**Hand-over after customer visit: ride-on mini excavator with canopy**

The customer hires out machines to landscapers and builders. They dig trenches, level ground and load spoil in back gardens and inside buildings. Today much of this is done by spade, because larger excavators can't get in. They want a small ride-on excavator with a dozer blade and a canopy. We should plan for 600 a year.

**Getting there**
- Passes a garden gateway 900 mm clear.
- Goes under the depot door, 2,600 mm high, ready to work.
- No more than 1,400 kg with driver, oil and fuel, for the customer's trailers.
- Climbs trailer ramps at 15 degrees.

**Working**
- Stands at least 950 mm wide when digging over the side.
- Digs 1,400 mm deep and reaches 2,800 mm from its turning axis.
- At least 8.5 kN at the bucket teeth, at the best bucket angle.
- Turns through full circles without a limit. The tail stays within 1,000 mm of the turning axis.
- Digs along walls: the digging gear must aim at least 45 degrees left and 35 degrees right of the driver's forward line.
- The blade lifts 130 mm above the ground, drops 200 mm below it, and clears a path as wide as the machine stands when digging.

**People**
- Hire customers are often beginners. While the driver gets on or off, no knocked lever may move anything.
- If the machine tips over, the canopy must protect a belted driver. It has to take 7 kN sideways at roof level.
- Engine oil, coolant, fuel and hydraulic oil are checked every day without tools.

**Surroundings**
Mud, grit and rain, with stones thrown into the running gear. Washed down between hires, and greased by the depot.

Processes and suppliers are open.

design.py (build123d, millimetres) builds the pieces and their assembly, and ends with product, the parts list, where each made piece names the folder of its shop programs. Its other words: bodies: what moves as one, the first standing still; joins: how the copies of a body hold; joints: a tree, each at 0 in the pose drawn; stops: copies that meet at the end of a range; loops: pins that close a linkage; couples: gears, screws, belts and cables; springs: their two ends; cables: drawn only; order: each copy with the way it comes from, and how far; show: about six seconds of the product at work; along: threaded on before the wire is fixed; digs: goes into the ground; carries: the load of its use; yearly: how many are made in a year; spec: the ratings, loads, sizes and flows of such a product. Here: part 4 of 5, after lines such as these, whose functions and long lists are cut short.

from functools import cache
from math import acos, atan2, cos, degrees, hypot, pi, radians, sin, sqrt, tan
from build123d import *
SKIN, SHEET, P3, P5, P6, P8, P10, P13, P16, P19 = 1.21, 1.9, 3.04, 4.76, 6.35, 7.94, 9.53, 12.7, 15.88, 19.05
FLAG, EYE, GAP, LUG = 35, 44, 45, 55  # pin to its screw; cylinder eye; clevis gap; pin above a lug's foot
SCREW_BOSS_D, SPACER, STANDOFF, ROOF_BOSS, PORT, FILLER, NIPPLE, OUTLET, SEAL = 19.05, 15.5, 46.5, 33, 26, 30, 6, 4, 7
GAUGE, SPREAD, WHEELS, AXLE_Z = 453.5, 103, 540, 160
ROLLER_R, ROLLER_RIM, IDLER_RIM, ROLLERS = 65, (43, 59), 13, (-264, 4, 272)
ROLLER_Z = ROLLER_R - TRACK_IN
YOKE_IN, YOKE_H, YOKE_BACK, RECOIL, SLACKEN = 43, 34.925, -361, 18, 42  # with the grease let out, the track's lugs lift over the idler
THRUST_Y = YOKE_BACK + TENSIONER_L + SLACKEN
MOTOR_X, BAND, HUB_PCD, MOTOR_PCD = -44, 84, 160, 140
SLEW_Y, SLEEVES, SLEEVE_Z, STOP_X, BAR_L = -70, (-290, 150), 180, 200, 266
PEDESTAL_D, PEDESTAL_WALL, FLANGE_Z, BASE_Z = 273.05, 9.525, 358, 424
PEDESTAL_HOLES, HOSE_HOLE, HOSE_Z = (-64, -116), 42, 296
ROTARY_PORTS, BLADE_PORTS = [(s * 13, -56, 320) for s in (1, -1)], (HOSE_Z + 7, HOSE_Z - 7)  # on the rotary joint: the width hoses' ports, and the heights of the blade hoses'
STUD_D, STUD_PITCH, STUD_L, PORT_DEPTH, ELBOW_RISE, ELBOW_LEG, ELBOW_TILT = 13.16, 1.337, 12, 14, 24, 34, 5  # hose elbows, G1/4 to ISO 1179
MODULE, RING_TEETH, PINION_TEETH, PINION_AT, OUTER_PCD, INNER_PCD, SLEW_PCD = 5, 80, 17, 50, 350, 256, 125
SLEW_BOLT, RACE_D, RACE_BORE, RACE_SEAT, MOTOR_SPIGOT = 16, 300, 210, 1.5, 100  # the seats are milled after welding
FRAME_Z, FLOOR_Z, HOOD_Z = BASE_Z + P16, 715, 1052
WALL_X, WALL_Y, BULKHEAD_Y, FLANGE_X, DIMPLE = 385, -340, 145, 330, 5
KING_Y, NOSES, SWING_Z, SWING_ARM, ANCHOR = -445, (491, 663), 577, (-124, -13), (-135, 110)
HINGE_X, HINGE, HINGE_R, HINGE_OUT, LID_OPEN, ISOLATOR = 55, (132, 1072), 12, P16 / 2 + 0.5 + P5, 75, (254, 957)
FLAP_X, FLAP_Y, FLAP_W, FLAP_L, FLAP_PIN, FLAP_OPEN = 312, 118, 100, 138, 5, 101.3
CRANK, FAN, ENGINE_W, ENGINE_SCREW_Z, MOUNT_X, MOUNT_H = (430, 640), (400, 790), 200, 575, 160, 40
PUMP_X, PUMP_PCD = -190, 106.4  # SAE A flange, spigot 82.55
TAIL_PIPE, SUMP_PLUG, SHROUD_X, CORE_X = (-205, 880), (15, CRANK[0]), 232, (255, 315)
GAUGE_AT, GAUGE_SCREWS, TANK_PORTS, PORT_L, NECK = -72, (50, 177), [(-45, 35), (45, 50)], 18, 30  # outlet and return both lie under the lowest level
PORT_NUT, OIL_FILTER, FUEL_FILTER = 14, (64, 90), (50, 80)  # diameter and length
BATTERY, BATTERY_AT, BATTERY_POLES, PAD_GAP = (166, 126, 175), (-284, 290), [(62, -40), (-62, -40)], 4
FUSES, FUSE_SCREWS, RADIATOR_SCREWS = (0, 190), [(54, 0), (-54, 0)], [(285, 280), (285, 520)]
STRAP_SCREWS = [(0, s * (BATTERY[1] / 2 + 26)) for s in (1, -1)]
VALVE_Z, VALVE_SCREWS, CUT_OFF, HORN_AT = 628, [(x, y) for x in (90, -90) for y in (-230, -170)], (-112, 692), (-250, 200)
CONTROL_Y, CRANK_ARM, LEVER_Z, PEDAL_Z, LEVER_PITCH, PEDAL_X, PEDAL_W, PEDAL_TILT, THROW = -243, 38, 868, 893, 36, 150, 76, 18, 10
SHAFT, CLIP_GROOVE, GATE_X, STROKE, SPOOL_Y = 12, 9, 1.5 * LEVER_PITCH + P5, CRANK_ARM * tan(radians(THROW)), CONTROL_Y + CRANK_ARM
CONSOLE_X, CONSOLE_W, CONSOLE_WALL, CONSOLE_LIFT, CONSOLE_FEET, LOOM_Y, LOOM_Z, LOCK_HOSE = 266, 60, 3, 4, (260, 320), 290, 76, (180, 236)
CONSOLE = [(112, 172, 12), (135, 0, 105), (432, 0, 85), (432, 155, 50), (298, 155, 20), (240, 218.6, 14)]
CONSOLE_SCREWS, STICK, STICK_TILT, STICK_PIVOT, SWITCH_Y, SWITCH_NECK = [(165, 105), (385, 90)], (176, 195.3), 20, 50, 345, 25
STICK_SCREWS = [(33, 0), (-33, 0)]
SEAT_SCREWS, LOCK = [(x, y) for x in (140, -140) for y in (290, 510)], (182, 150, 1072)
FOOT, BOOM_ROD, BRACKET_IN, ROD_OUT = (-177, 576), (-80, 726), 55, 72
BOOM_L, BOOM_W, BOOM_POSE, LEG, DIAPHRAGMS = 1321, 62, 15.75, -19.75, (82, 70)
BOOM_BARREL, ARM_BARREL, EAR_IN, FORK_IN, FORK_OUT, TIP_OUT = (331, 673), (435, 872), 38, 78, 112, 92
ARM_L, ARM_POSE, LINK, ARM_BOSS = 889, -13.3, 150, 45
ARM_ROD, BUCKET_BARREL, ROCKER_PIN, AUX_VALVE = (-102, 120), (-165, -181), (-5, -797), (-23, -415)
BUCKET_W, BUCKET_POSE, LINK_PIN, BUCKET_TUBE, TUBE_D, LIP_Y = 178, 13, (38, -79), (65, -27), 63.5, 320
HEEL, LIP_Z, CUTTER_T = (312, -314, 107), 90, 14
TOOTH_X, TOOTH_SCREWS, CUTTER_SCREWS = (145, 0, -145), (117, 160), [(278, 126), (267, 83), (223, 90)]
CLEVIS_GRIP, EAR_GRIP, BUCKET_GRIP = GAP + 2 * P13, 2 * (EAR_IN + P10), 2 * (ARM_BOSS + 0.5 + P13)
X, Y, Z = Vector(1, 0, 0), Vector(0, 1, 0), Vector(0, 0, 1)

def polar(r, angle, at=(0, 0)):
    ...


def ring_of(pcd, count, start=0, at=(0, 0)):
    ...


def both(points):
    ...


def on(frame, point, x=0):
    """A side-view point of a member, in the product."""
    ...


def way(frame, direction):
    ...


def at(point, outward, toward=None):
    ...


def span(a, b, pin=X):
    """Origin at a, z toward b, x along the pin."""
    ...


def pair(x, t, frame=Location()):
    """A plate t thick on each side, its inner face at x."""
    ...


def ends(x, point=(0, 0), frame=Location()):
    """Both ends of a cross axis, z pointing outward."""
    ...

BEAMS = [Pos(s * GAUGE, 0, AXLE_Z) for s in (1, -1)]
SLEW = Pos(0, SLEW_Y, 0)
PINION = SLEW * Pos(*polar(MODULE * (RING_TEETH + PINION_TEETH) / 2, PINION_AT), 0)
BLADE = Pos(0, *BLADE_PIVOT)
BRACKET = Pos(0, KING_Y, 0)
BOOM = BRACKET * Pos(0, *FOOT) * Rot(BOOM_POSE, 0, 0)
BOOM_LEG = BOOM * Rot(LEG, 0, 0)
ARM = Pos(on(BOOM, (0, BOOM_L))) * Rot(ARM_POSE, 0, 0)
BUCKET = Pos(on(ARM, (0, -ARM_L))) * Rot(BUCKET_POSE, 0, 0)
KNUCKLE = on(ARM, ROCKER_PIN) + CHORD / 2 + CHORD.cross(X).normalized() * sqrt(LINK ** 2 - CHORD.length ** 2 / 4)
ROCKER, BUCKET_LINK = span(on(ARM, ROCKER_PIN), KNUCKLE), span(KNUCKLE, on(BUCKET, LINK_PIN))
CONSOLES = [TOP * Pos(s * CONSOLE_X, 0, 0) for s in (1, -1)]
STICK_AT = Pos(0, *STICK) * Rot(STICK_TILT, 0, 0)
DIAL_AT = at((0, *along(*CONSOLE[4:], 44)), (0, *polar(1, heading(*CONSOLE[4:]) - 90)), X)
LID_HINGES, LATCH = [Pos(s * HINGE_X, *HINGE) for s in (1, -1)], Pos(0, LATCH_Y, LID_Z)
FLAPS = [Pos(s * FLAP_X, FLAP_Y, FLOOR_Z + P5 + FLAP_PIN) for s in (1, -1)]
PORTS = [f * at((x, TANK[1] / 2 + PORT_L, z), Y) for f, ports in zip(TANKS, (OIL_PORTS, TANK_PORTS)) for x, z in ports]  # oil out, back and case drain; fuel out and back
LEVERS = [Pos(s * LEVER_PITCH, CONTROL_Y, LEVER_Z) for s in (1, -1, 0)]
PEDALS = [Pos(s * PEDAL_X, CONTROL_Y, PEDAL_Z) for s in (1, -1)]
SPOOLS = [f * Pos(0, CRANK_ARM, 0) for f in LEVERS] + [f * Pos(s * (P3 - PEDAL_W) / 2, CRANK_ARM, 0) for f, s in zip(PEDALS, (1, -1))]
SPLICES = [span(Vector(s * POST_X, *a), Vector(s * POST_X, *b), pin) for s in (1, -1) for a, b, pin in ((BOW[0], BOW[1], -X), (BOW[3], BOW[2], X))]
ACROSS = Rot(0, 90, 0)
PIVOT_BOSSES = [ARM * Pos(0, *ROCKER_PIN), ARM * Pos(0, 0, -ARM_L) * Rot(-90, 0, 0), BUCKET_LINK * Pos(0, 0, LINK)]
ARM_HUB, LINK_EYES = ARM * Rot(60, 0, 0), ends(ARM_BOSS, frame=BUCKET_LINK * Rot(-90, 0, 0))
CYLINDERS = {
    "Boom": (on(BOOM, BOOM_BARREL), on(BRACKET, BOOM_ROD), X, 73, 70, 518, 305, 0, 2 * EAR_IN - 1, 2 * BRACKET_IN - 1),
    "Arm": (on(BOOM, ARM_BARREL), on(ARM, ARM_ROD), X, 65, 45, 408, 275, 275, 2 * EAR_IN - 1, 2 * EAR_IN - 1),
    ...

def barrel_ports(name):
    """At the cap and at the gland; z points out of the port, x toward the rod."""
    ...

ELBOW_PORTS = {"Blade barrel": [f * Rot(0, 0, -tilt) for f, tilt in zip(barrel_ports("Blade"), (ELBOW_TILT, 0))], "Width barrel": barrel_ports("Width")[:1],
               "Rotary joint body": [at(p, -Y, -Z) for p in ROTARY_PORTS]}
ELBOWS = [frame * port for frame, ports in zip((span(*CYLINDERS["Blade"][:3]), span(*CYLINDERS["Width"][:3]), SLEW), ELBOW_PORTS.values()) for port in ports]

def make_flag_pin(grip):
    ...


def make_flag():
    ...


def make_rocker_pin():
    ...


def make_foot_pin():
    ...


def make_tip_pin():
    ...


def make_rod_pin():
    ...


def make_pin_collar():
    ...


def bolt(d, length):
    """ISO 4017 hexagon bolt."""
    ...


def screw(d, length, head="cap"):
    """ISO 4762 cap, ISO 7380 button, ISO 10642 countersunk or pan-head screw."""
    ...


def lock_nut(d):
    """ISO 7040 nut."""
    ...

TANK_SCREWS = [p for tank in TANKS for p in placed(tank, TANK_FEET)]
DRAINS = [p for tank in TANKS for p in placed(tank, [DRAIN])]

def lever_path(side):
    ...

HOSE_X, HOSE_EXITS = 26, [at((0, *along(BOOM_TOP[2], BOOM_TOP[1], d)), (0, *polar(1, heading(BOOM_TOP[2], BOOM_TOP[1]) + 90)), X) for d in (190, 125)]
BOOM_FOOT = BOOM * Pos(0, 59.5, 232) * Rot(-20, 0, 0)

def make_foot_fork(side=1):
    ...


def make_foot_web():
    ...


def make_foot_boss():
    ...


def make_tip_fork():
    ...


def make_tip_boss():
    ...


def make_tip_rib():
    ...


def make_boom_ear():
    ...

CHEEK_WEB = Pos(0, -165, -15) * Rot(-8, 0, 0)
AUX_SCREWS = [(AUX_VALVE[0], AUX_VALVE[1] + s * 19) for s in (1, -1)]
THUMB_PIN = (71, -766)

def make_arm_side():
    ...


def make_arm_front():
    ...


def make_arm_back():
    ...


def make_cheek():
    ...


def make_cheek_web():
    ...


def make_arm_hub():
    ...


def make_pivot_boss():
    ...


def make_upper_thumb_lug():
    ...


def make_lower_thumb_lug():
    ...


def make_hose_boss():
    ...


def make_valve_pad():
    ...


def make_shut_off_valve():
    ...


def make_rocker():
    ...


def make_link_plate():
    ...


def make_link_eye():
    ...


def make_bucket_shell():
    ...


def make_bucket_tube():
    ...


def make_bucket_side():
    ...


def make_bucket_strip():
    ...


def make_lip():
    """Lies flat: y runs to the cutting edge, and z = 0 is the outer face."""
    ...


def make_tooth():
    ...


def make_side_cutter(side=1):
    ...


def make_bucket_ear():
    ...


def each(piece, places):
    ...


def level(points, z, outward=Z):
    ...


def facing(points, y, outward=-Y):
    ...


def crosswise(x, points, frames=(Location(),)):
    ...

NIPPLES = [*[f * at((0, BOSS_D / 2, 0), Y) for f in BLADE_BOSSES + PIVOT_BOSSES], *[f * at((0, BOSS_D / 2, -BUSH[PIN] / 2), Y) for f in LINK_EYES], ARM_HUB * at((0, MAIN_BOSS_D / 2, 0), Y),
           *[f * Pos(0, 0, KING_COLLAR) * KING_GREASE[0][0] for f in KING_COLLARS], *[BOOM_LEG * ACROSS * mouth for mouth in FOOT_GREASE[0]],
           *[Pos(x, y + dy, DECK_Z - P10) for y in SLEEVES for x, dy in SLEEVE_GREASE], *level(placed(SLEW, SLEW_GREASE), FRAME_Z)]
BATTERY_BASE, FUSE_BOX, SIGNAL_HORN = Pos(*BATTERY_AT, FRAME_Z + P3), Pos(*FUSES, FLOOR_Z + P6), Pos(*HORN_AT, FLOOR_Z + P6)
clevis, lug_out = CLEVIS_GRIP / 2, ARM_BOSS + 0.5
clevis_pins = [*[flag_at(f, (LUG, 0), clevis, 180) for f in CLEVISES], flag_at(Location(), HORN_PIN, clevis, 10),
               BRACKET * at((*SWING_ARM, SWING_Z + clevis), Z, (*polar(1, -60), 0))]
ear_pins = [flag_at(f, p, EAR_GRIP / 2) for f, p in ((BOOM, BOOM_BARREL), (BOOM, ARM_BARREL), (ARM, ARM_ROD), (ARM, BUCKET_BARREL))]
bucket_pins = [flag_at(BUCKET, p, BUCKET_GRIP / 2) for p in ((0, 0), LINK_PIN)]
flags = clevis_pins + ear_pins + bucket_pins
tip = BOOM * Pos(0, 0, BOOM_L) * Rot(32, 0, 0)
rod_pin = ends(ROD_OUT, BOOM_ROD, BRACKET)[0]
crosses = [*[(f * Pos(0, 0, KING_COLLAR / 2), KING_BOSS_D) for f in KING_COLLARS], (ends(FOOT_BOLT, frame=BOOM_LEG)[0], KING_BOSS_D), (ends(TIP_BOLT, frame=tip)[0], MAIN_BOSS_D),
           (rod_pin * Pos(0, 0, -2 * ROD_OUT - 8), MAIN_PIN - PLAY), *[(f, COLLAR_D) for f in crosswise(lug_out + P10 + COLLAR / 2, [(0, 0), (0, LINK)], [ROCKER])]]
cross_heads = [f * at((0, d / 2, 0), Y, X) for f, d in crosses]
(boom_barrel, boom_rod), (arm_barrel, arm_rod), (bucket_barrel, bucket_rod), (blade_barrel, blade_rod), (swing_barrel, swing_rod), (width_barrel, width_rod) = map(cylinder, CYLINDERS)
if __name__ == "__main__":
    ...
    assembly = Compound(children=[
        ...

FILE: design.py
        BOOM_LEG * make_foot_fork(1),  # Left foot fork-1
        BOOM_LEG * make_foot_fork(-1),  # Right foot fork-1
        BOOM_LEG * make_foot_web(),  # Foot web-1
        *each(make_foot_boss(), ends(0, frame=BOOM_LEG)),  # Foot boss
        *each(make_tip_fork(), pair(BOOM_W, P10, BOOM)),  # Tip fork
        *each(make_tip_boss(), ends(0, frame=tip)),  # Tip boss
        *each(make_tip_rib(), pair(BOOM_W + P10, P6, BOOM)),  # Tip rib
        *each(make_boom_ear(), pair(EAR_IN, P10, BOOM)),  # Boom ear
        BOOM_LEG * ACROSS * make_foot_pin(),  # Foot pin-1
        tip * ACROSS * make_tip_pin(),  # Tip pin-1
        rod_pin * make_rod_pin(),  # Rod pin-1
        boom_barrel,  # Boom barrel-1
        boom_rod,  # Boom rod-1

        *each(make_arm_side(), pair(EAR_IN - P5, P5, ARM)),  # Arm side

        ARM * make_arm_front(),  # Arm front-1
        ARM * make_arm_back(),  # Arm back-1
        *each(make_cheek(), pair(EAR_IN, P10, ARM)),  # Cheek
        ARM * CHEEK_WEB * make_cheek_web(),  # Cheek web-1
        ARM_HUB * ACROSS * make_arm_hub(),  # Arm hub-1
        *each(make_pivot_boss(), [f * ACROSS for f in PIVOT_BOSSES]),  # Pivot boss
        *each(make_upper_thumb_lug(), pair(17, P10, ARM)),  # Upper thumb lug
        *each(make_lower_thumb_lug(), pair(EAR_IN - P10, P10, ARM)),  # Lower thumb lug
        *each(make_hose_boss(), ends(EAR_IN, (-5, -696), ARM)),  # Hose boss
        *each(make_valve_pad(), pair(EAR_IN, P10, ARM)),  # Valve pad
        *each(make_shut_off_valve(), ends(EAR_IN + P10, AUX_VALVE, ARM)),  # Shut off valve
        *each(screw(6, 50), crosswise(EAR_IN + P10 + 42, AUX_SCREWS, [ARM])),  # Shut off valve screw
        arm_barrel,  # Arm barrel-1
        arm_rod,  # Arm rod-1
        *each(make_rocker(), pair(lug_out, P10, ROCKER)),  # Rocker
        *each(make_pin_collar(), crosswise(lug_out + P10, [(0, 0), (0, LINK)], [ROCKER]) + ends(EAR_IN, THUMB_PIN, ARM)),  # Pin collar
        *each(make_rocker_pin(), [ROCKER * Pos(0, 0, z) * ACROSS for z in (0, LINK)]),  # Rocker pin
        *each(make_link_plate(), pair(27, P13, BUCKET_LINK)),  # Link plate
        *each(make_link_eye(), LINK_EYES),  # Link eye
        bucket_barrel,  # Bucket barrel-1
        bucket_rod,  # Bucket rod-1

        BUCKET * make_bucket_shell(),  # Bucket shell-1
        BUCKET * make_bucket_tube(),  # Bucket tube-1
        BUCKET * Pos(0, LIP_Y, 0) * Rot(90, 0, 0) * make_lip(),  # Lip-1
        *each(make_bucket_side(), pair(BUCKET_W, P6, BUCKET)),  # Bucket side
        *each(make_bucket_strip(), pair(BUCKET_W + P6, P6, BUCKET)),  # Bucket strip
        *each(make_bucket_ear(), pair(lug_out, P13, BUCKET)),  # Bucket ear
        *each(make_tooth(), [BUCKET * Pos(x, LIP_Y, 0) for x in TOOTH_X]),  # Tooth
        *each(screw(12, 30, "flat"), [BUCKET * at((x, LIP_Y - P13, z), -Y) for x in TOOTH_X for z in TOOTH_SCREWS]),  # Tooth screw
        BUCKET * Pos(BUCKET_W + 2 * P6, 0, 0) * make_side_cutter(1),  # Left side cutter-1
        BUCKET * Pos(-BUCKET_W - 2 * P6, 0, 0) * make_side_cutter(-1),  # Right side cutter-1
        *each(screw(12, 45, "flat"), crosswise(BUCKET_W + 2 * P6 + CUTTER_T, CUTTER_SCREWS, [BUCKET])),  # Cutter screw
        *each(lock_nut(12), crosswise(-BUCKET_W, CUTTER_SCREWS, [BUCKET])),  # Cutter nut

        *each(make_flag_pin(CLEVIS_GRIP), clevis_pins),  # Clevis pin
        *each(make_flag_pin(EAR_GRIP), ear_pins),  # Ear pin
        *each(make_flag_pin(BUCKET_GRIP), bucket_pins),  # Bucket pin
        *each(make_flag(), flags),  # Flag
        *each(bolt(8, 16), [f * Pos(FLAG, 0, P6) for f in flags]),  # Flag screw
        *each(screw(8, 75), cross_heads[:3]),  # Long cross bolt
        cross_heads[3] * screw(8, 70),  # Tip cross bolt-1
        *each(screw(8, 55), cross_heads[5:]),  # Rocker cross bolt
        cross_heads[4] * screw(8, 45),  # Short cross bolt-1
        *each(lock_nut(8), [f * at((0, -d / 2, 0), -Y, X) for f, d in crosses]),  # Cross bolt nut
    ])


# ---------------------------------------------------------------- the product

# Welds are MAG fillets: oil-tight on the tanks, stitched on the sheet covers. Screws in tapped holes are set with thread locker.
# Cut edges within reach are rounded to 0.5; they are drawn square.
JOINS, GROUPS = [], {}
S355, SHEET_STEEL = "structural steel S355", "steel DC01"
ALLOY = "alloy steel 42CrMo4"  # pins and shafts from bar tempered to 34 HRC, yield 900 MPa
DARK, YELLOW = "#33363a paint", "#e3a712 paint"


def threads(d, places, length, male=False, pitch=None):
    return [{"male": male, "d": d, "pitch": pitch or {6: 1, 8: 1.25, 10: 1.5, 12: 1.75, 16: 2}[d], "from": p.position, "to": (p * Pos(0, 0, length)).position} for p in places]


AXIS = [(0, 0)]
THREADS = {
    "Slew ring": threads(SLEW_BOLT, level(ring_of(OUTER_PCD, 6), FLANGE_Z + P16), 43), "Slew race": threads(SLEW_BOLT, level(ring_of(INNER_PCD, 6, 30), 380), BASE_Z + RACE_SEAT - 380),
    "Travel motor": threads(10, [at((MOTOR_X, *p), X) for p in ring_of(MOTOR_PCD, 6, 30)], 14), "Motor hub": threads(10, [at((-P19 / 2, *p), -X) for p in ring_of(HUB_PCD, 9)], 19),
    "Slew shaft": threads(10, level(AXIS, 377), 28), "Radiator": threads(10, level(RADIATOR_SCREWS, FRAME_Z), 20), "Main valve": threads(8, level(VALVE_SCREWS, FLOOR_Z), -20),
    "Engine": threads(10, [at((PUMP_X, *p), X) for p in ring_of(PUMP_PCD, 2, 0, CRANK)] + [p for s in (1, -1) for p in facing(both([(60, ENGINE_SCREW_Z)]), CRANK[0] + s * ENGINE_W / 2, -s * Y)], 24),
    "Engine mount": threads(10, level(AXIS, 0), 16) + threads(10, level(AXIS, MOUNT_H), 20, True), "Seat": threads(8, level(SEAT_SCREWS, P5), 20), "Joystick": threads(6, level(STICK_SCREWS, -11), 6),
    "Tensioner": threads(16, level(AXIS, -30), 26, True), "Tensioner ram": threads(16, level(AXIS, THRUST_Y - YOKE_BACK + 10), 26, True), "Panel nut": threads(24, level(AXIS, 0), 6, pitch=1.5),
    **dict.fromkeys(("Isolator", "Throttle"), threads(24, level(AXIS, 0), -45, True, 1.5)), "Filler cap": threads(FILLER, level(AXIS, 0), -15, True, 1.5),
    "Nipple": threads(NIPPLE, level(AXIS, 0), -5.5, True), "Weld nut": threads(10, level(AXIS, 0), 8), "Gauge bolt": threads(12, level(AXIS, -10), -20, True),
    "Filler neck": threads(FILLER, level(AXIS, NECK), -20, pitch=1.5), "Drain plug": threads(12, level(AXIS, 0), -12, True),
    **dict.fromkeys(("Suction strainer", "Return filter", "Fuel filter"), threads(PORT, level(AXIS, 0), -PORT_NUT, True, 1.5)),
    "Port elbow": threads(STUD_D, level(AXIS, 0), -STUD_L, True, STUD_PITCH), **{name: threads(STUD_D, ports, -PORT_DEPTH, pitch=STUD_PITCH) for name, ports in ELBOW_PORTS.items()},
}


def made(material, finish, names):
    return {n: {"folder": n.lower().replace(" ", "_"), "material": material, "finish": finish, **({"threads": THREADS[n]} if n in THREADS else {})} for n in names.split(", ")}


def bought(what, names, finish="zinc steel", grams=None, **more):
    return {n: {"bought": what, "finish": finish, **({"grams": grams} if grams else {}), **({"threads": THREADS[n]} if n in THREADS else {}), **more} for n in names.split(", ")}


def copies(text):
    """Flag-1..3, Clip-2 as a list of copies; a group's name stands for all that is in it."""
    names = []
    for item in text.split(", "):
        name, _, numbers = item.rpartition("-")
        first, _, last = numbers.partition("..")
        names += GROUPS[item] if item in GROUPS else [f"{name}-{k}" for k in range(int(first), int(last or first) + 1)]
    return names


def nth(name, k, count):
    """The k-th lot of so many copies."""
    return f"{name}-{(k - 1) * count + 1}..{k * count}"


def put(what, come=None, travel=300, path=None, **joined):
    """A step of the order; weld="Nose-1" and the like also list its joins."""
    names = [what] if what[0] == "@" else copies(what)
    for kind, mates in joined.items():
        JOINS.extend([name, mate, kind] for name in names for mate in copies(mates))
    return {"put": names, **({"path": path} if path else {"from": come, "travel": travel} if come else {})}


def sides(what, travel=150, axis=X, **joined):
    """Copies that stand left and right in turn go on from their own side, each joined to the mate on that side."""
    names = copies(what)
    for kind, text in joined.items():
        for mates in map(copies, text.split(", ")):
            JOINS.extend([name, mates[k % len(mates)], kind] for k, name in enumerate(names))
    return [{"put": names[k::2], "from": s * axis, "travel": travel} for k, s in enumerate((1, -1))]


def group(name, *steps):
    steps = [s for step in steps for s in (step if isinstance(step, list) else [step])]
    GROUPS["@" + name] = [c for s in steps for n in s.get("put", ()) for c in GROUPS.get(n, [n])]
    return {"group": name, "steps": steps}


def flag_pin(pin, k):
    return group(f"pin {k}", put(pin), put(f"Flag-{k}", FLAG_WAY[k - 1], 30, weld=pin))


def pinned(k):
    return [put(f"@pin {k}", FLAG_WAY[k - 1], 85 if k <= 8 else 130), put(f"Flag screw-{k}", FLAG_WAY[k - 1], 20)]


def cross_bolt(name, k, come):
    return [put(name, come, 80), put(f"Cross bolt nut-{k}", -come, 16)]


def nipples(*numbers):
    return [put(f"Nipple-{k}", way(NIPPLES[k - 1], Z), 20) for k in numbers]

def track_unit(k, side, out):
    beam, wall, pad = f"{side} beam-1", f"Beam wall-{k}", f"Beam pad-{k}"
    rollers = range(3 * k - 2, 3 * k + 1)
    JOINS.extend([wall, mate, "weld"] for mate in (beam, f"Thrust plate-{k}"))
    return [
        group(f"beam wall {k}", put(wall), put(nth("Guide", 2 * k, 3), out, weld=wall), put(pad, -out, weld=wall)),
        group(f"beam {k}", put(beam), put(f"Thrust plate-{k}", -out, weld=beam), put(nth("Guide", 2 * k - 1, 3), -out, weld=beam), put(f"@beam wall {k}", -out),
              put(nth("Slide bar", k, 2), -out, weld=pad), put(f"Clevis lug-{5 + 2 * k}..{6 + 2 * k}", -out, weld=pad), put(f"Beam end-{k}", Y, weld=f"{beam}, {wall}"),
              put(f"Motor plate-{k}", Y, weld=f"Beam end-{k}"), put(f"Motor band-{k}", -out, weld=f"Motor plate-{k}, Beam end-{k}"), put(nth("Screw boss", k, 3), -out, weld=f"Motor band-{k}")),
        *[group(f"roller {r}", put(f"Roller-{r}"), sides(nth("Bush", r, 2), press=f"Roller-{r}"), sides(nth("Seal", r, 2), press=f"Roller-{r}")) for r in rollers],
        *[group(f"roller on axle {r}", put(f"@roller {r}"), put(f"Roller axle-{r}", X)) for r in rollers],
        group(f"idler {k}", put(f"Idler-{k}"), sides(nth("Bush", 6 + k, 2), press=f"Idler-{k}"), sides(nth("Seal", 6 + k, 2), press=f"Idler-{k}")),
        group(f"idler unit {k}", put(f"Tensioner-{k}, Tensioner ram-{k}"), put(f"Recoil spring-{k}", -Y), put(f"Yoke-{k}", -Y), put(f"Tensioner nut-{2 * k - 1}", -Y), put(f"@idler {k}", -Y), put(f"Idler axle-{k}", X)),
        group(f"drive {k}", put(f"Travel motor-{k}, Motor hub-{k}"), put(f"Sprocket-{k}", out), put(nth("Sprocket screw", k, 9), out)),
        group(f"track unit {k}", put(f"@beam {k}"), put(f"@idler unit {k}", -Y, 560), put(f"Tensioner nut-{2 * k}", path=[Y * 52, Z * -200]),
              [put(f"@roller on axle {r}", -Z) for r in rollers], sides(nth("Roller screw", k, 6), 40), put(f"@drive {k}", out), put(nth("Motor screw", k, 6), -out, 120),
              put(f"Motor guard-{k}", -out), put(nth("Guard screw", k, 3), -out), put(f"Beam cover-{k}", out), put(f"Beam cover screw-{k}, Beam cover screw-{k + 2}", out),
              {"put": [f"Track-{k}"], "in_place": "wound"})]


def tank(k, lid):
    name = f"{lid} tank lid-1"
    JOINS.extend([name, f"Tank {wall}-{k}", "weld"] for wall in ("body", "side"))
    bosses, baffle = ([put("Gauge boss-1..2", Y, 50, weld=name)], [put("Baffle-1", Z, weld="Tank body-1")]) if lid == "Oil" else ([], [])
    return [group(f"tank lid {k}", put(name), put(f"Filler neck-{k}", Z, weld=name), put(("Tank port-1..3", "Tank port-4..5")[k - 1], Y, weld=name), bosses),
            group(f"tank shell {k}", put(f"Tank body-{k}"), put(f"Screw boss-{8 + 3 * k}..{10 + 3 * k}, Drain boss-{k}", -Z, weld=f"Tank body-{k}"), baffle,
                  put(f"Tank side-{k}", X, weld=f"Tank body-{k}"), put(f"@tank lid {k}", Z))]


def flap(k):
    JOINS.append([f"Flap hinge-{k}", "Floor-1", "weld"])
    return [put(f"Flap hinge-{k}, Flap leaf-{k}", Z), put(f"Filler flap-{k}", -Y, 40, weld=f"Flap leaf-{k}")]


def console(k):
    axis = way(STICK_AT, Z)
    return group(f"console {k}", put(f"Console bracket-{k}"), put(f"Joystick-{k}, Joystick handle-{k}", axis), put(nth("Joystick screw", k, 2), -axis, 20), put(f"Console shell-{k}", X),
                 put(("Key switch-1, Hour meter-1", "Speed switch-1, Warning gauge-1")[k - 1], -X), put(f"Console lid-{k}", -X), put(nth("Console screw", k, 2), -X))


FLAG_WAY = [-X, -X, -X, Z, Z, Z, -X, Z, *[-X] * 6]
PINS = copies("Clevis pin-1..8, Ear pin-1..4, Bucket pin-1..2")
BOOM_BACK, ARM_REAR, MOUTH = way(BOOM, Y), way(ARM, Y), way(BUCKET, Z)
order = [
    *[flag_pin(pin, k) for k, pin in enumerate(PINS, 1)],
    group("centre frame", put("Frame deck-1"), put("Sleeve-1..2", -Z, weld="Frame deck-1"), put("Frame web-1..2", -Z, weld="Frame deck-1, Sleeve-1..2"),
          put("Belly plate-1", -Z, weld="Sleeve-1..2, Frame web-1..2"), put("Pedestal-1", Z, weld="Frame deck-1"),
          put("Pedestal gusset-1..4", Z, weld="Frame deck-1, Pedestal-1"), put("Horn-1..2", Z, weld="Frame deck-1, Pedestal-1"), put("Pedestal flange-1", Z, weld="Pedestal-1, Pedestal gusset-1..4, Horn-1..2"),
          put("Lifting eye-1..2", Z, weld="Frame deck-1"), put("Clevis lug-1..4", -Y, weld="Sleeve-1"), nipples(13, 14, 15, 16), put("Frame grommet-1", Z, 20, snap="Frame deck-1")),
    *track_unit(1, "Left", X), *track_unit(2, "Right", -X),
    group("blade", put("Blade plate-1"), put("Blade back-1", Y - Z * 0.3, weld="Blade plate-1"), sides("Blade end-1..2", weld="Blade plate-1, Blade back-1"), put("Blade arm-1..2", Y, weld="Blade back-1"),
          sides("Blade boss-1..2", weld="Blade arm-1..2"), put("Clevis lug-5..6", Y, weld="Blade back-1"), sides("Bush-17..18", 30, press="Blade boss-1"), sides("Bush-19..20", 30, press="Blade boss-2"), nipples(1, 2)),
    *[group(f"wing {k}", put(f"Wing plate-{k}"), put(f"Wing root-{k}", -out, weld=f"Wing plate-{k}"), put(f"Wing end-{k}", out, weld=f"Wing plate-{k}")) for k, out in ((1, X), (2, -X))],
    group("upper frame", put("Base plate-1"), put("Ring guard-1, Pinion guard-1", -Z, weld="Base plate-1"), put("Front wall-1", Z, weld="Base plate-1"),
          put("Frame rib-1..2, Left wall-1, Right wall-1", Z, weld="Base plate-1, Front wall-1"), put("Nose-1..2", -Y, weld="Front wall-1"), sides("Nose boss-1..2", 60, -Z, weld="Nose-1..2"),
          put("Weld nut-1..4", -Z, 30, weld="Left wall-1"), put("Weld nut-5..8", -Z, 30, weld="Right wall-1"),
          put("Anchor post-1, Pillar-1..2, Battery tray-1", Z, weld="Base plate-1"), put("Clevis lug-11..12", -Y, 80, weld="Anchor post-1"), sides("Pillar cap-1..2", weld="Pillar-1..2"),
          put("Anchor rib-1", Z, weld="Base plate-1, Anchor post-1"),
          put("Standoff-1, Standoff-3, Standoff-5", X, weld="Left wall-1"), put("Standoff-2, Standoff-4, Standoff-6", -X, weld="Right wall-1"),
          put("Standoff-7..8", Y, weld="Pillar-1"), put("Standoff-9..10", Y, weld="Pillar-2"), put("Screw boss-7..10", -Y, weld="Front wall-1"), sides("Kingpin bush-1..2", 60, -Z, press="Nose boss-1..2"),
          put("Wall grommet-1", Y, 20, snap="Front wall-1"), nipples(17, 18)),
    group("bracket", put("Bracket back-1"), put("Kingpin lug-1..4", Y, weld="Bracket back-1"), put("Kingpin collar-1", Z, weld="Kingpin lug-4"), put("Kingpin collar-2", -Z, weld="Kingpin lug-1"), sides("Bracket side-1..2", weld="Bracket back-1"),
          sides("Bracket boss-1..2", weld="Bracket side-1..2"), sides("Rod boss-1..2", weld="Bracket side-1..2"), put("Swing arm-1..2", -X, weld="Bracket side-2"), sides("Main bush-1..2", press="Bracket boss-1..2"),
          put("Bracket grommet-1", -Y, 20, snap="Bracket back-1")),
    group("boom", put("Boom side-1"), put("Boom top-1, Boom bottom-1, Foot diaphragm-1, Tip diaphragm-1", -X, weld="Boom side-1"), put("Boom side-2", -X, weld="Boom top-1, Boom bottom-1, Foot diaphragm-1, Tip diaphragm-1"),
          sides("Left foot fork-1, Right foot fork-1", weld="Boom side-1..2"), put("Foot web-1", -Y, weld="Left foot fork-1, Right foot fork-1"), put("Foot boss-1", X, weld="Left foot fork-1"),
          put("Foot boss-2", -X, weld="Right foot fork-1"), sides("Tip fork-1..2", weld="Boom side-1..2"), sides("Tip boss-1..2", weld="Tip fork-1..2"), sides("Tip rib-1..2", weld="Tip fork-1..2"),
          put("Boom ear-1..2", BOOM_BACK, weld="Boom top-1"), put("Foot grommet-1..2", way(BOOM_FOOT, -Z), 20, snap="Foot diaphragm-1"), put("Boom grommet-1..2", way(BOOM * HOSE_EXITS[0], Z), 20, snap="Boom top-1")),
    group("arm", put("Arm side-1"), put("Arm front-1, Arm back-1", -X, weld="Arm side-1"), put("Arm side-2", -X, weld="Arm front-1, Arm back-1"), put("Arm hub-1, Pivot boss-1..2", X, weld="Arm side-1..2"),
          put("Cheek-1", X, weld="Arm side-1, Arm hub-1"), put("Cheek web-1", -X, weld="Cheek-1"), put("Cheek-2", -X, weld="Arm side-2, Arm hub-1, Cheek web-1"),
          put("Upper thumb lug-1..2, Lower thumb lug-1..2", ARM_REAR, weld="Arm back-1"), sides("Pin collar-5..6", weld="Lower thumb lug-1..2"), sides("Hose boss-1..2", weld="Arm side-1..2"),
          sides("Valve pad-1..2", weld="Arm side-1..2"), sides("Main bush-3..4", press="Arm hub-1"), sides("Bush-21..22", press="Pivot boss-1"), sides("Bush-23..24", press="Pivot boss-2"),
          nipples(3, 4, 8), sides("Shut off valve-1..2"), sides("Shut off valve screw-1..4")),
    *[group(f"rocker {k}", put(f"Rocker-{k}"), put(f"Pin collar-{k}, Pin collar-{k + 2}", out, weld=f"Rocker-{k}")) for k, out in ((1, X), (2, -X))],
    group("link", put("Pivot boss-3"), sides("Link plate-1..2", weld="Pivot boss-3"), sides("Link eye-1..2", weld="Link plate-1..2"), sides("Bush-25..26", press="Pivot boss-3"),
          sides("Link bush-1..2", press="Link eye-1..2"), nipples(5, 6, 7)),
    group("bucket", put("Bucket shell-1"), put("Bucket tube-1", X, 400, weld="Bucket shell-1"), sides("Bucket ear-1..2", weld="Bucket shell-1, Bucket tube-1"),
          put("Lip-1", MOUTH, weld="Bucket shell-1"), sides("Bucket side-1..2", weld="Bucket shell-1, Bucket tube-1, Lip-1"),
          sides("Bucket strip-1..2", weld="Bucket side-1..2"), put("Tooth-1..3", MOUTH),
          put("Tooth screw-1..6", way(BUCKET, -Y), 40), sides("Left side cutter-1, Right side cutter-1"), sides("Cutter screw-1..6"), sides("Cutter nut-1..6", 25)),
    *tank(1, "Oil"), *tank(2, "Fuel"), group("oil tank", put("@tank shell 1"), put("Sight gauge-1", -Y), put("Gauge bolt-1..2", -Y), put("Suction strainer-1, Return filter-1", Y)),
    group("fuel tank", put("@tank shell 2"), put("Fuel filter-1", Y)),
    group("slew drive", put("Slew motor-1, Slew shaft-1"), put("Pinion-1", -Z), put("Pinion washer-1", -Z), put("Pinion screw-1", -Z)),
    group("power unit", put("Engine-1"), sides("Engine foot-1..2", axis=-Y), put("Engine screw-1..2", -Y), put("Engine screw-3..4", Y), put("Engine mount-1..4", -Z), put("Mount nut-1..4", Z, 18),
          put("Pump-1", -X, 30), put("Pump screw-1..2", -X, 60)),
    group("floor plate", put("Floor-1"), put("Floor rail-1..2", Z, weld="Floor-1"), [step for k in (1, 2) for step in flap(k)]),
    group("floor", put("@floor plate"), put("Main valve-1, Lever spool-1..3, Pedal spool-1..2", -Z), put("Valve screw-1..4", Z)),
    group("step", put("Step-1"), put("Step rib-1", -Z, weld="Step-1")),
    group("battery strap", put("Battery strap-1"), put("Battery pad-1", -Z, glue="Battery strap-1")),
    group("footrest", put("Footrest-1"), sides("Footrest cheek-1..2", weld="Footrest-1"), put("Lever gate-1, Pedal stand-1..4", Z, weld="Footrest-1")),
    *[group(f"lever {k}", put(f"Lever hub-{k}"), put(f"Lever fork-{k}", Y, weld=f"Lever hub-{k}"), put(f"{name} lever-1", Z, weld=f"Lever hub-{k}"),
            put(top, Vector(lever_path(side)[-1]) - Vector(lever_path(side)[-2]), 60, press=f"{name} lever-1")) for k, name, top, side in ((1, "Left", "Grip-1", 1), (2, "Right", "Grip-2", -1), (3, "Blade", "Knob-1", 0))],
    group("bulkhead", put("Bulkhead-1"), put("Hinge lug-1..2", -Y, weld="Bulkhead-1"), put("Signal horn-1", Y), put("Signal horn screw-1", Z, 30),
          put("Isolator-1", -Y), put("Panel nut-1", Y), put("Fuse box-1", Y), put("Fuse box screw-1..2", Z, 30), put("Hatch-1", -Y), put("Hatch screw-1..4", -Y)),
    *[group(f"{side} hood", put(f"{side} hood side-1"), put(f"{side} hood tail-1, {side} hood corner-1, Vent grille-{k}", inward, weld=f"{side} hood side-1"))
      for k, side, inward in ((1, "Left", -X), (2, "Right", X))],
    console(1), console(2), group("lid", put("Seat lid-1"), put("Hinge ear-1..4", Z, weld="Seat lid-1")),
    group("deck", put("Hood deck-1"), put("Console spacer-1..4", Z), put("@console 1", Z), put("@console 2", Z), put("Console foot screw-1..4", -Z),
          put("@lid", Z), put("Latch-1, Latch handle-1", path=[Y * -18, Z * 300]), put("Latch screw-1..2", Z, 30), put("Seat-1", Z, 700), put("Seat screw-1..4", -Z),
          put("Throttle-1", Z), put("Panel nut-2", -Z), put("Loom grommet-1..2, Deck grommet-1", -Z, 30, snap="Hood deck-1")),
    group("front posts", put("Cross rail-1"), sides("Front post-1..2", weld="Cross rail-1"), put("Post foot-1", -Z, weld="Front post-1"), put("Post foot-2", -Z, weld="Front post-2"), put("Splice tab-1", -Y, weld="Front post-1"), put("Splice tab-3", -Y, weld="Front post-2")),
    group("hoop", put("Hoop-1"), put("Cross rail-2", Y, weld="Hoop-1"), put("Hoop leg-1..2", -Z, weld="Hoop-1"), put("Hoop foot-1", -Z, weld="Hoop leg-1"), put("Hoop foot-2", -Z, weld="Hoop leg-2"),
          put("Splice tab-2, Splice tab-4", Y, weld="Hoop-1")),
    group("canopy top", put("Bow-1"), put("Roof bar-1..3", -X, weld="Bow-1"), put("Bow-2", -X, weld="Roof bar-1..3"),
          put("Screw boss-17..18", Z, weld="Roof bar-1"), put("Roof boss-1..2", Z, weld="Roof bar-2"), put("Roof boss-3..4", Z, weld="Roof bar-3"),
          [put(f"Splice strap-{k}", (Y, -Y)[k % 2], weld=f"Bow-{(k + 1) // 2}") for k in (1, 2, 3, 4)], put("Roof-1", Z), put("Roof screw-1..6", Z)),
    group("canopy", put("@canopy top"), [put(what, way(SPLICES[k], -Z), 120) for what, k in (("Spigot-1, Spigot-3", 0), ("@front posts", 0), ("Spigot-2, Spigot-4", 1), ("@hoop", 1))],
          put("Splice bolt-1..2, Splice bolt-5..6", -X, 40), put("Splice bolt-3..4, Splice bolt-7..8", X, 40), put("Splice nut-1..2, Splice nut-5..6", X, 20), put("Splice nut-3..4, Splice nut-7..8", -X, 20)),

    group("rotary joint", put("Rotary joint body-1, Rotary joint spindle-1"), put("Port elbow-4..5", -Y, 20)),
    put("@centre frame"), put("@rotary joint", Z), put("Rotary joint screw-1..2", Z), put("Slew ring-1, Slew race-1", Z),
    *[put(f"Slew bolt-{k}", path=[Z * -48, out * 300]) for k, out in enumerate((X, Y, Y, -X, -X, X), 1)],
    put("Width barrel-1, Width rod-1", X, 700), put("@track unit 1", X, 400), put("@track unit 2", -X, 400), put("Stop screw-1..4", Z, 40), *pinned(4), *pinned(5), put("Port elbow-3", -Y, 20),
    put("@blade", -Y), *pinned(1), *pinned(2), put("Blade barrel-1, Blade rod-1", Z), *pinned(3), *pinned(7), put("Port elbow-1..2", -X, 20), put("@wing 1", X), put("@wing 2", -X), *sides("Wing screw-1..6", 30),
    put("@upper frame", Z), put("Slew bolt-7..12", Z), put("Counterweight-1", Y), put("Counterweight bolt-1..4", -Z, 40),
    put("@oil tank", path=[Z * 10, X * -66, Z * 400]), put("@fuel tank", path=[Z * 10, X * 66, Z * 400]), put("Tank screw-1..6, Drain plug-1..2", -Z, 40), put("Filler cap-1..2", Z),
    put("@slew drive", Z), put("Slew motor screw-1..4", Z, 40),
    put("Battery-1", Z, 400), put("Main fuse-1", Z, 40, clamp="Battery-1"), put("@battery strap", Z, 400), put("Strap screw-1..2", Z, 30), put("@power unit", Z, 700), put("Radiator-1", path=[X * 20, Z * 700]), put("Base screw-1..6", -Z, 40),
    put("Swing barrel-1, Swing rod-1", -Y, 700), *pinned(6), put("@bracket", -Y), *sides("Kingpin-1..2", 105, Z), *cross_bolt("Long cross bolt-1", 1, -X), *cross_bolt("Long cross bolt-2", 2, -X),
    *nipples(9, 10), *pinned(8), put("@floor", Z), put("Floor screw-1..2", Z), put("@footrest", Z), put("@step", Z), *sides("Footrest screw-1..8", 20), put("@bulkhead", Z), *[put(f"Floor screw-{k}", path=[Z * 30, out * 200]) for k, out in ((3, X), (4, -X))],
    *[put(f"@lever {k}", path=[Y * -20, Z * 700]) for k in (3, 1, 2)], put("Lever shaft-1", X, 270), put("Pedal-1..2", path=[Y * -20, Z * 200]), *sides("Pedal shaft-1..2", 90), put("Clip-1..6", -Z, 14),
    put("@deck", Z), put("Deck screw-1..2", Z), put("Lock valve-1, Lock lever-1", -Y, 150), put("Lock valve screw-1..2", Z, 25),
    *sides("Hinge pin-1..2", 40), put("Clip-7..10", -Z, 14), *sides("Left skirt-1, Right skirt-1"), put("Left corner cover-1, Right corner cover-1", -Y), *sides("Cover screw-1..6"), put("Cover screw-7..10", -Y),
    put("Hood back-1", Y), put("@Left hood", X), put("@Right hood", -X), put("Hood screw-1..4", -Y, 30), put("Tail screw-1..4", Y),
    put("@boom", -Y), put("Foot pin-1", X), *cross_bolt("Long cross bolt-3", 3, way(BOOM_LEG, Y)), *nipples(11, 12), put("Boom barrel-1, Boom rod-1", Y + Z, 150), *pinned(9),
    put("Rod pin-1", X), *cross_bolt("Short cross bolt-1", 5, Y), put("@arm", -Y), put("Tip pin-1", X), *cross_bolt("Tip cross bolt-1", 4, way(BOOM * Rot(32, 0, 0), Y)),
    put("Arm barrel-1, Arm rod-1", Y + Z), *pinned(10), *pinned(11), put("Bucket barrel-1, Bucket rod-1", -Y), *pinned(12),
    put("@link", -Z), put("@rocker 1", X), put("@rocker 2", -X), put("Rocker pin-1..2", X), *cross_bolt("Rocker cross bolt-1..4", "6..9", way(ROCKER, Y)),
    put("@bucket", path=[Y * 60, Z * -400]), *pinned(13), *pinned(14),
    put("@canopy", path=[Z * 5, Y * 100, Z * 1100]), put("Post bolt-1..4", Z, 40), put("Hoop bolt-1..8", Z, 35),
]


def hinge(name, on_body, point, axis=X, **more):
    return {"name": name, "type": "hinge", "on": on_body, "moves": name, "at": point, "axis": axis, **more}


def slide(name, on_body, point, axis, low, high, **more):
    return {"name": name, "type": "slide", "on": on_body, "moves": name, "at": point, "axis": axis, "range": [low, high], **more}


def ram(name, on_body, **more):
    """A cylinder: its barrel hinges on the body, and trapped oil holds its rod."""
    a, b, pin, _, _, _, stroke, out, _, _ = CYLINDERS[name]
    low = name.lower()
    return [hinge(f"{low} barrel", on_body, a, pin), slide(f"{low} rod", f"{low} barrel", a, (b - a).normalized(), -out, stroke - out, holds_by=[f"{name} barrel-1", f"{name} rod-1"], **more)]


def pins(*numbers):
    return ", ".join(f"@pin {k}, Flag screw-{k}" for k in numbers)


RAMS = {"Boom": "bracket", "Arm": "arm", "Bucket": "rocker", "Blade": "centre", "Swing": "bracket"}  # what each rod is pinned to
CONTROLS = [("left lever", "Lever fork-1"), ("right lever", "Lever fork-2"), ("blade lever", "Lever fork-3"), ("left pedal", "Pedal-1"), ("right pedal", "Pedal-2")]
SPOOL_COPIES = copies("Lever spool-1..3, Pedal spool-1..2")
bodies = {
    "centre": "@centre frame",
    **{f"beam {k}": f"@beam {k}, Travel motor-{k}, {nth('Motor screw', k, 6)}, Motor guard-{k}, {nth('Guard screw', k, 3)}, {nth('Roller axle', k, 3)}, {nth('Roller screw', k, 6)}, Tensioner ram-{k}, "
                    f"Tensioner nut-{2 * k}, Beam cover-{k}, Beam cover screw-{k}, Beam cover screw-{k + 2}, Track-{k}, Width {part}-1, {pins(3 + k)}" for k, part in ((1, "rod"), (2, "barrel"))},
    **{f"sprocket {k}": f"Motor hub-{k}, Sprocket-{k}, {nth('Sprocket screw', k, 9)}" for k in (1, 2)},
    **{f"tensioner {k}": f"Tensioner-{k}, Tensioner nut-{2 * k - 1}, Recoil spring-{k}" for k in (1, 2)},
    **{f"yoke {k}": f"Yoke-{k}, Idler axle-{k}" for k in (1, 2)},
    **{f"idler {k}": f"@idler {k}" for k in (1, 2)},
    **{f"roller {k}": f"@roller {k}" for k in range(1, 7)},
    "blade": f"@blade, @wing 1, @wing 2, Wing screw-1..6, {pins(3)}",
    "upper": "@upper frame, Slew race-1, Slew bolt-7..12, Rotary joint spindle-1, Slew motor-1, Slew motor screw-1..4, Counterweight-1, Counterweight bolt-1..4, @oil tank, @fuel tank, Tank screw-1..6, Drain plug-1..2, "
             "Filler cap-1..2, Battery-1, Main fuse-1, @battery strap, Strap screw-1..2, @power unit, Radiator-1, Base screw-1..6, Floor-1, Floor rail-1..2, Flap hinge-1..2, Main valve-1, Valve screw-1..4, @bulkhead, Floor screw-1..4, "
             "@footrest, @step, Footrest screw-1..8, Lever shaft-1, Pedal shaft-1..2, Clip-1..6, @Left hood, @Right hood, Hood back-1, Hood screw-1..4, Tail screw-1..4, Deck screw-1..2, "
             "Hood deck-1, Console spacer-1..4, Console bracket-1..2, Console shell-1..2, Hour meter-1, Warning gauge-1, "
             "Console lid-1..2, Console screw-1..4, Console foot screw-1..4, Joystick-1..2, Joystick screw-1..4, Key switch-1, Speed switch-1, Throttle-1, Panel nut-2, Loom grommet-1..2, Deck grommet-1, Lock valve-1, Lock valve screw-1..2, "
             "Left skirt-1, Right skirt-1, Left corner cover-1, Right corner cover-1, Cover screw-1..10, @canopy, Post bolt-1..4, Hoop bolt-1..8, " + pins(6),
    "lid": "@lid, Hinge pin-1..2, Clip-7..10, Seat-1, Seat screw-1..4, Latch-1, Latch screw-1..2", "latch": "Latch handle-1",
    **{f"flap {k}": f"Filler flap-{k}, Flap leaf-{k}" for k in (1, 2)},
    "pinion": "Slew shaft-1, Pinion-1, Pinion washer-1, Pinion screw-1",
    "bracket": f"@bracket, Kingpin-1..2, Nipple-9..10, Long cross bolt-1..2, Rod pin-1, Short cross bolt-1, Cross bolt nut-1..2, Cross bolt nut-5, {pins(8)}",
    "boom": f"@boom, Foot pin-1, Nipple-11..12, Tip pin-1, Long cross bolt-3, Tip cross bolt-1, Cross bolt nut-3..4, {pins(9, 10)}",
    "arm": f"@arm, {pins(11, 12)}",
    "rocker": "@rocker 1, @rocker 2, Rocker pin-1..2, Rocker cross bolt-1..4, Cross bolt nut-6..9",
    "link": "@link",
    "bucket": f"@bucket, {pins(13, 14)}",
    **{f"{name.lower()} {part}": f"{name} {part}-1" for name in RAMS for part in ("barrel", "rod")},
    "left lever": "@lever 1", "right lever": "@lever 2", "blade lever": "@lever 3", "left pedal": "Pedal-1", "right pedal": "Pedal-2",
    **{f"{name} spool": spool for (name, _), spool in zip(CONTROLS, SPOOL_COPIES)},
    "left joystick": "Joystick handle-1", "right joystick": "Joystick handle-2", "lock lever": "Lock lever-1",
}
bodies["blade barrel"] += ", Port elbow-1..2"
bodies["beam 2"] += ", Port elbow-3"

joints = [
    *[j for k, s, f in ((1, 1, BEAMS[0]), (2, -1, BEAMS[1])) for j in (
        slide(f"beam {k}", "centre", f.position, s * X, -SPREAD, 0),  # one cylinder between the two beams moves and holds both
        hinge(f"sprocket {k}", f"beam {k}", on(f, (WHEELS, 0)), holds_by=[f"Travel motor-{k}", f"Motor hub-{k}"]),
        slide(f"tensioner {k}", f"beam {k}", on(f, (THRUST_Y, 0)), Y, 0, SLACKEN, holds_by=[f"Tensioner-{k}", f"Tensioner ram-{k}"]),  # trapped grease holds it
        slide(f"yoke {k}", f"tensioner {k}", on(f, (-WHEELS, 0)), Y, 0, RECOIL),
        hinge(f"idler {k}", f"yoke {k}", on(f, (-WHEELS, 0))),
        *[hinge(f"roller {3 * k - 2 + n}", f"beam {k}", on(f, (y, ROLLER_Z))) for n, y in enumerate(ROLLERS)])],
    hinge("blade", "centre", BLADE.position), *ram("Blade", "blade"),
    hinge("upper", "centre", (0, SLEW_Y, BASE_Z), Z), hinge("pinion", "upper", on(PINION, (0, BASE_Z)), Z, holds_by=["Slew motor-1", "Slew shaft-1"]),
    hinge("bracket", "upper", on(BRACKET, (0, SWING_Z)), Z), *ram("Swing", "upper"),
    hinge("boom", "bracket", BOOM.position), *ram("Boom", "boom", after={"arm rod": -200}),  # the arm is run out first, or the bucket meets the blade
    hinge("arm", "boom", ARM.position), *ram("Arm", "boom"),
    hinge("bucket", "arm", BUCKET.position), hinge("rocker", "arm", ROCKER.position), hinge("link", "rocker", KNUCKLE), *ram("Bucket", "arm"),
    *[hinge(name, "upper", f.position, range=[-THROW, THROW], holds_by="hand") for (name, _), f in zip(CONTROLS, LEVERS + PEDALS)],  # let go, the spool's spring centres it
    *[slide(f"{name} spool", "upper", f.position, Z, -STROKE, STROKE) for (name, _), f in zip(CONTROLS, SPOOLS)],
    *[{**hinge(name, "upper", on(f * STICK_AT, (0, STICK_PIVOT)), way(STICK_AT, Z), range=[-19, 19], holds_by=[f"Joystick-{k}", f"Joystick handle-{k}"]), "type": "ball"}  # a sprung universal joint that does not twist
      for k, name, f in zip((1, 2), ("left joystick", "right joystick"), CONSOLES)],
    hinge("lock lever", "upper", LOCK, range=[0, 50], holds_by=["Lock valve-1", "Lock lever-1"]),
    hinge("lid", "upper", (0, *HINGE), range=[0, LID_OPEN], after={"latch": 90}, holds_by="hand"), hinge("latch", "lid", LATCH.position, Z, range=[0, 90], holds_by=["Latch-1", "Latch handle-1"]),
    *[hinge(f"flap {k}", "upper", f.position, -X, range=[0, FLAP_OPEN], holds_by="hand") for k, f in enumerate(FLAPS, 1)],
]

# Hoses and wires
# But for five elbows their end fittings are left out, and thin lines that run together are drawn as one

def line(d, *runs):
    """A hose or wire through runs of (body, points)."""
    stations = [(body, Vector(p)) for body, points in runs for p in points]
    ways = [(b[1] - a[1]).normalized() for a, b in zip(stations[:1] + stations, stations[1:] + stations[-1:])]
    return {"d": d, "finish": "black rubber", "through": [[body, p, w] for (body, p), w in zip(stations, ways)]}


def bowed(start, points, body, end):
    """A hose in a bow from the centre frame to a body; at each end it lies along z of its port or ferrule."""
    hose = line(11, ("centre", [start.position, *points[:-2]]), (body, [*points[-2:], end.position]))
    hose["through"][0][2], hose["through"][-1][2] = way(start, Z), way(end, -Z)
    return hose


def into(point, outward):
    """The last straight of a line, and its end on a port."""
    return [Vector(point) + outward * 18, Vector(point)]


def ram_port(name, k):
    port = span(*CYLINDERS[name][:3]) * barrel_ports(name)[k]
    return f"{name.lower()} barrel", into(port.position, way(port, Z))


def section(n, k):
    """Work port k under section n of the main valve."""
    return into((24 * n - 80, SPOOL_Y - 14 + 28 * k, VALVE_Z), -Z)[::-1]


def forward(n, k):
    """From the main valve, between the kingpins, into the bracket."""
    x, z = (2 * k - 1) * 7 + (n - 2.5) * 4, SWING_Z + (n - 2.5) * 13
    return ("upper", [*section(n, k), (x, -252, z), (x, WALL_Y, z)]), ("bracket", [(x, KING_Y - 75, z)])


def through_boom(n, k):
    x, dy, out = (2 * k - 1) * HOSE_X, (n - 3) * 9, polar(10, 120 * n, (-HOSE_X, 0))
    return *forward(n, k), ("boom", [on(BOOM, (20 + dy, 130), x), on(BOOM, (60 + dy, 232), x), on(BOOM, (250 + dy, 800), x), *[(BOOM * HOSE_EXITS[k] * Pos(*out, z)).position for z in (-25, 14)]])


def round_tip(x):
    return ("boom", [on(BOOM, (190, 1190), x), on(BOOM, (90, BOOM_L), x)]), ("arm", [on(ARM, (20, -190), x)])


def downward(angle):
    """From the rotary joint's body, outward at the angle."""
    return [(*polar(r, angle, (0, SLEW_Y)), HOSE_Z) for r in (44, 80)]


OIL_OUT, OIL_BACK, CASE_DRAIN, *FUEL = [into(f.position + Y * length, Y) for f, length in zip(PORTS, (PORT_NUT, OIL_FILTER[1], 0, FUEL_FILTER[1], 0))]
VALVE_REAR, STARTER = SPOOL_Y + 48, into((30, CRANK[0] + 130, 700), X)
POLES = [into((BATTERY_BASE * Pos(*p, BATTERY[2] + high)).position, Z)[::-1] for p, high in zip(BATTERY_POLES, (34, 18))]
FUSE_WAYS = [into((FUSE_BOX * Pos(x, 0, 42)).position, Z)[::-1] for x in (35, 21, 7, -7, -21, -35)]
DIALS, HORN_TABS = [into(on(f * DIAL_AT, (0, -20)), way(DIAL_AT, -Z))[::-1] for f in CONSOLES], [into((SIGNAL_HORN * Pos(x, -15, 70)).position, Y) for x in (20, -20)]
SWITCHED, SWITCHES = into((ISOLATOR[0] + 6, BULKHEAD_Y + 45, ISOLATOR[1]), Y)[::-1], [into(on(f, (SWITCH_Y, CONSOLE[3][1] - 40)), -Z)[::-1] for f in CONSOLES]
LOOMS = [[(s * CONSOLE_X, LOOM_Y, HOOD_Z + 30), (s * CONSOLE_X, LOOM_Y, HOOD_Z - 25), (s * 215, 232, 960), (s * 130, 240, 715), (s * 110, 190, 685)] for s in (1, -1)]
FERRULES = [f * at((ELBOW_LEG, 0, ELBOW_RISE), X) for f in ELBOWS]
BLADE_OUTLETS = [SLEW * Rot(0, 0, PEDESTAL_HOLES[1]) * at((44, 0, z), X) for z in BLADE_PORTS]
WIDTH_INLETS = [FERRULES[2], span(*CYLINDERS["Width"][:3]) * barrel_ports("Width")[1]]
BLADE_BOWS = [[(-65, -185, 300), (-185, -290, 320), (-195, -405, 315), (-95, -530, 280)],  # outside the lifting eye; they draw in as the blade goes down
              [(-70, -190, 285), (-165, -245, 290), (-180, -320, 280), (-110, -395, 265)]]
WIDTH_LOOPS = [[(0, -145, 215), (-35, -145, 170), (-95, -145, 155)],  # between deck and belly plate, in front of the barrel
               [(-15, -150, 220), (-60, -165, 170), (-65, -210, 145), (-25, -240, 140), (25, -220, 155), (35, -165, 185)]]
cables = [
    line(25, ("upper", [*OIL_OUT[::-1], (215, 215, 500), (0, 245, 530), (-150, 262, 540), (-177, 325, 548), (-194, 388, 530), *into((-270, CRANK[0], CRANK[1] - 55), -Z)])),  # suction
    line(16, ("upper", [*into((-270, CRANK[0], CRANK[1] + 55), Z)[::-1], (-175, 240, 700), (-170, 100, 670), *into((-140, VALVE_REAR, 670), Y)])),  # pressure
    line(16, ("upper", [*into((140, VALVE_REAR, 670), Y)[::-1], (220, 120, 670), *into((285, 245, 670), -Y)])),  # return, through the cooler
    line(16, ("upper", [*into((300, 245, 520), -Y)[::-1], *OIL_BACK])),  # and through the return filter
    line(8, ("upper", [*into((-120, VALVE_REAR, 650), Y)[::-1], (-150, 100, 660), (-160, 240, 690), (-215, 320, 725), *into((-240, CRANK[0], CRANK[1] + 55), Z)])),  # load signal to the pump
    line(11, ("upper", [*into((-320, CRANK[0], CRANK[1] + 55), Z)[::-1], (-290, 365, 715), (-185, 280, 640), (0, 255, 575), (250, 205, 570), *CASE_DRAIN])),  # the pump's case drain leaves at the top, so that the case stays full
    line(11, ("upper", [*into((20, VALVE_REAR, 650), Y)[::-1], *into((0, SLEW_Y, 490), Z)])),  # speed signal and the motors' drain, to the rotary joint
    *[line(11, ("centre", [*downward(90 - s * (6 + 14 * k)), (s * 35, 66, HOSE_Z + 12 * k - 12), (s * 130, 200, 280 + 12 * k)]),  # travel motors: two working lines, and speed signal with drain
           (f"beam {j}", [(s * 340, 320, 138 + 22 * k), *into((s * 345, WHEELS - 39, 138 + 22 * k), -Y)])) for j, s in ((1, 1), (2, -1)) for k in range(3)],
    *[hose for k in (0, 1) for hose in (
        line(11, *forward(1, k), ("bracket", [on(BRACKET, (FOOT[0] - 8 * k, FOOT[1] + 36 + 10 * k), -36)]),  # bowed over the foot pin, where the boom's swing asks the least length
             ("boom", [on(BOOM, (78 - 12 * k, 86), -38), on(BOOM, (100 - 12 * k, 163), -38), on(BOOM, (150 + 12 * k, 190), -70)]), ram_port("Boom", k)),
        line(11, *through_boom(2, k), ("boom", [on(BOOM, (240, 1090 + 20 * k), -65)]), ram_port("Arm", k)),
        line(11, *through_boom(3, k), *round_tip(-105 - 12 * k), ram_port("Bucket", k)),
        line(11, *through_boom(4, k), *round_tip(-129 - 12 * k), ("arm", [on(ARM, (62, -370), -60), on(ARM, (62, -400), (2 * k - 1) * 60), *into(on(ARM, (AUX_VALVE[0] + 24, AUX_VALVE[1]), (2 * k - 1) * 68), ARM_REAR)])),
        line(11, ("upper", [*section(0, k), (-72, -170, 500)]), ram_port("Swing", k)),
        line(11, ("upper", [*section(9, k), *into(on(PINION, (-49, 585 + 30 * k)), -Y)])),  # slew motor
        *[line(11, ("upper", [*section(n, k), (0, -130, 580), *into((*polar(24, 90 * j + 45 * k, (0, SLEW_Y)), 490), Z)])) for j, n in enumerate(range(5, 9))],  # to the rotary joint
        bowed(BLADE_OUTLETS[k], BLADE_BOWS[k], "blade barrel", FERRULES[k]),
        bowed(FERRULES[3 + k], WIDTH_LOOPS[k], "beam 2", WIDTH_INLETS[k]),
        line(20, ("upper", [*into(on(CONSOLES[k] * STICK_AT, (0, -85)), way(STICK_AT, -Z))[::-1], on(CONSOLES[k], (232, LOOM_Z)), *LOOMS[k], *into((60 - 120 * k, VALVE_REAR, 690), Y)])),  # a joystick's six pilot lines
        line(8, ("upper", [*into((LOCK[0] + 12 * k - 6, LOCK[1] + 15, LOCK[2] + 12), Y)[::-1], (*LOCK_HOSE, HOOD_Z + 20), (*LOCK_HOSE, HOOD_Z - 25), *LOOMS[0][-2:], *into(((90, VALVE_REAR, 690), (CUT_OFF[0], VALVE_REAR + 30, CUT_OFF[1]))[k], Y)])),  # pilot oil, through the lock valve to the cut-off
        line(8, ("upper", [*FUEL[k][::-1], (-230, 170, 600), (-185, 200, 670), (-120, 245, 680), *into((-60 + 40 * k, CRANK[0] - ENGINE_W / 2, 760), -Y)])),  # fuel
        line(25, ("upper", [*into((135 + 15 * k, CRANK[0], (962, 590)[k]), X)[::-1], *into(((CORE_X[0], SHROUD_X)[k], CRANK[0], (962, 590)[k]), -X)])))],  # coolant
    line(8, ("upper", [*into((120, VALVE_REAR, 645), Y)[::-1], *into(on(PINION, (-53, 535)), -Y)])),  # the slewing pilot oil frees the brake
    line(9, ("upper", [*POLES[0], (-150, 245, 770), (0, 235, 815), *into((ISOLATOR[0] - 6, BULKHEAD_Y + 45, ISOLATOR[1]), Y)])),  # main fuse, isolator, starter and back through the block
    line(9, ("upper", [*SWITCHED, (200, 250, 800), (180, 270, 620), (175, 560, 640), *STARTER])),
    line(9, ("upper", [*POLES[1], (-200, 290, 780), *into((-120, 350, 810), -X)])),
    line(6, ("upper", [*POLES[1], (-325, 205, 600), *into((BATTERY_BASE * Pos(*STRAP_SCREWS[1], 5.3)).position, Z)])),  # earth to the frame, for the solenoids
    line(6, ("upper", [*SWITCHED, (170, 215, 880), *FUSE_WAYS[0][::-1]])),  # feed to the fuse box
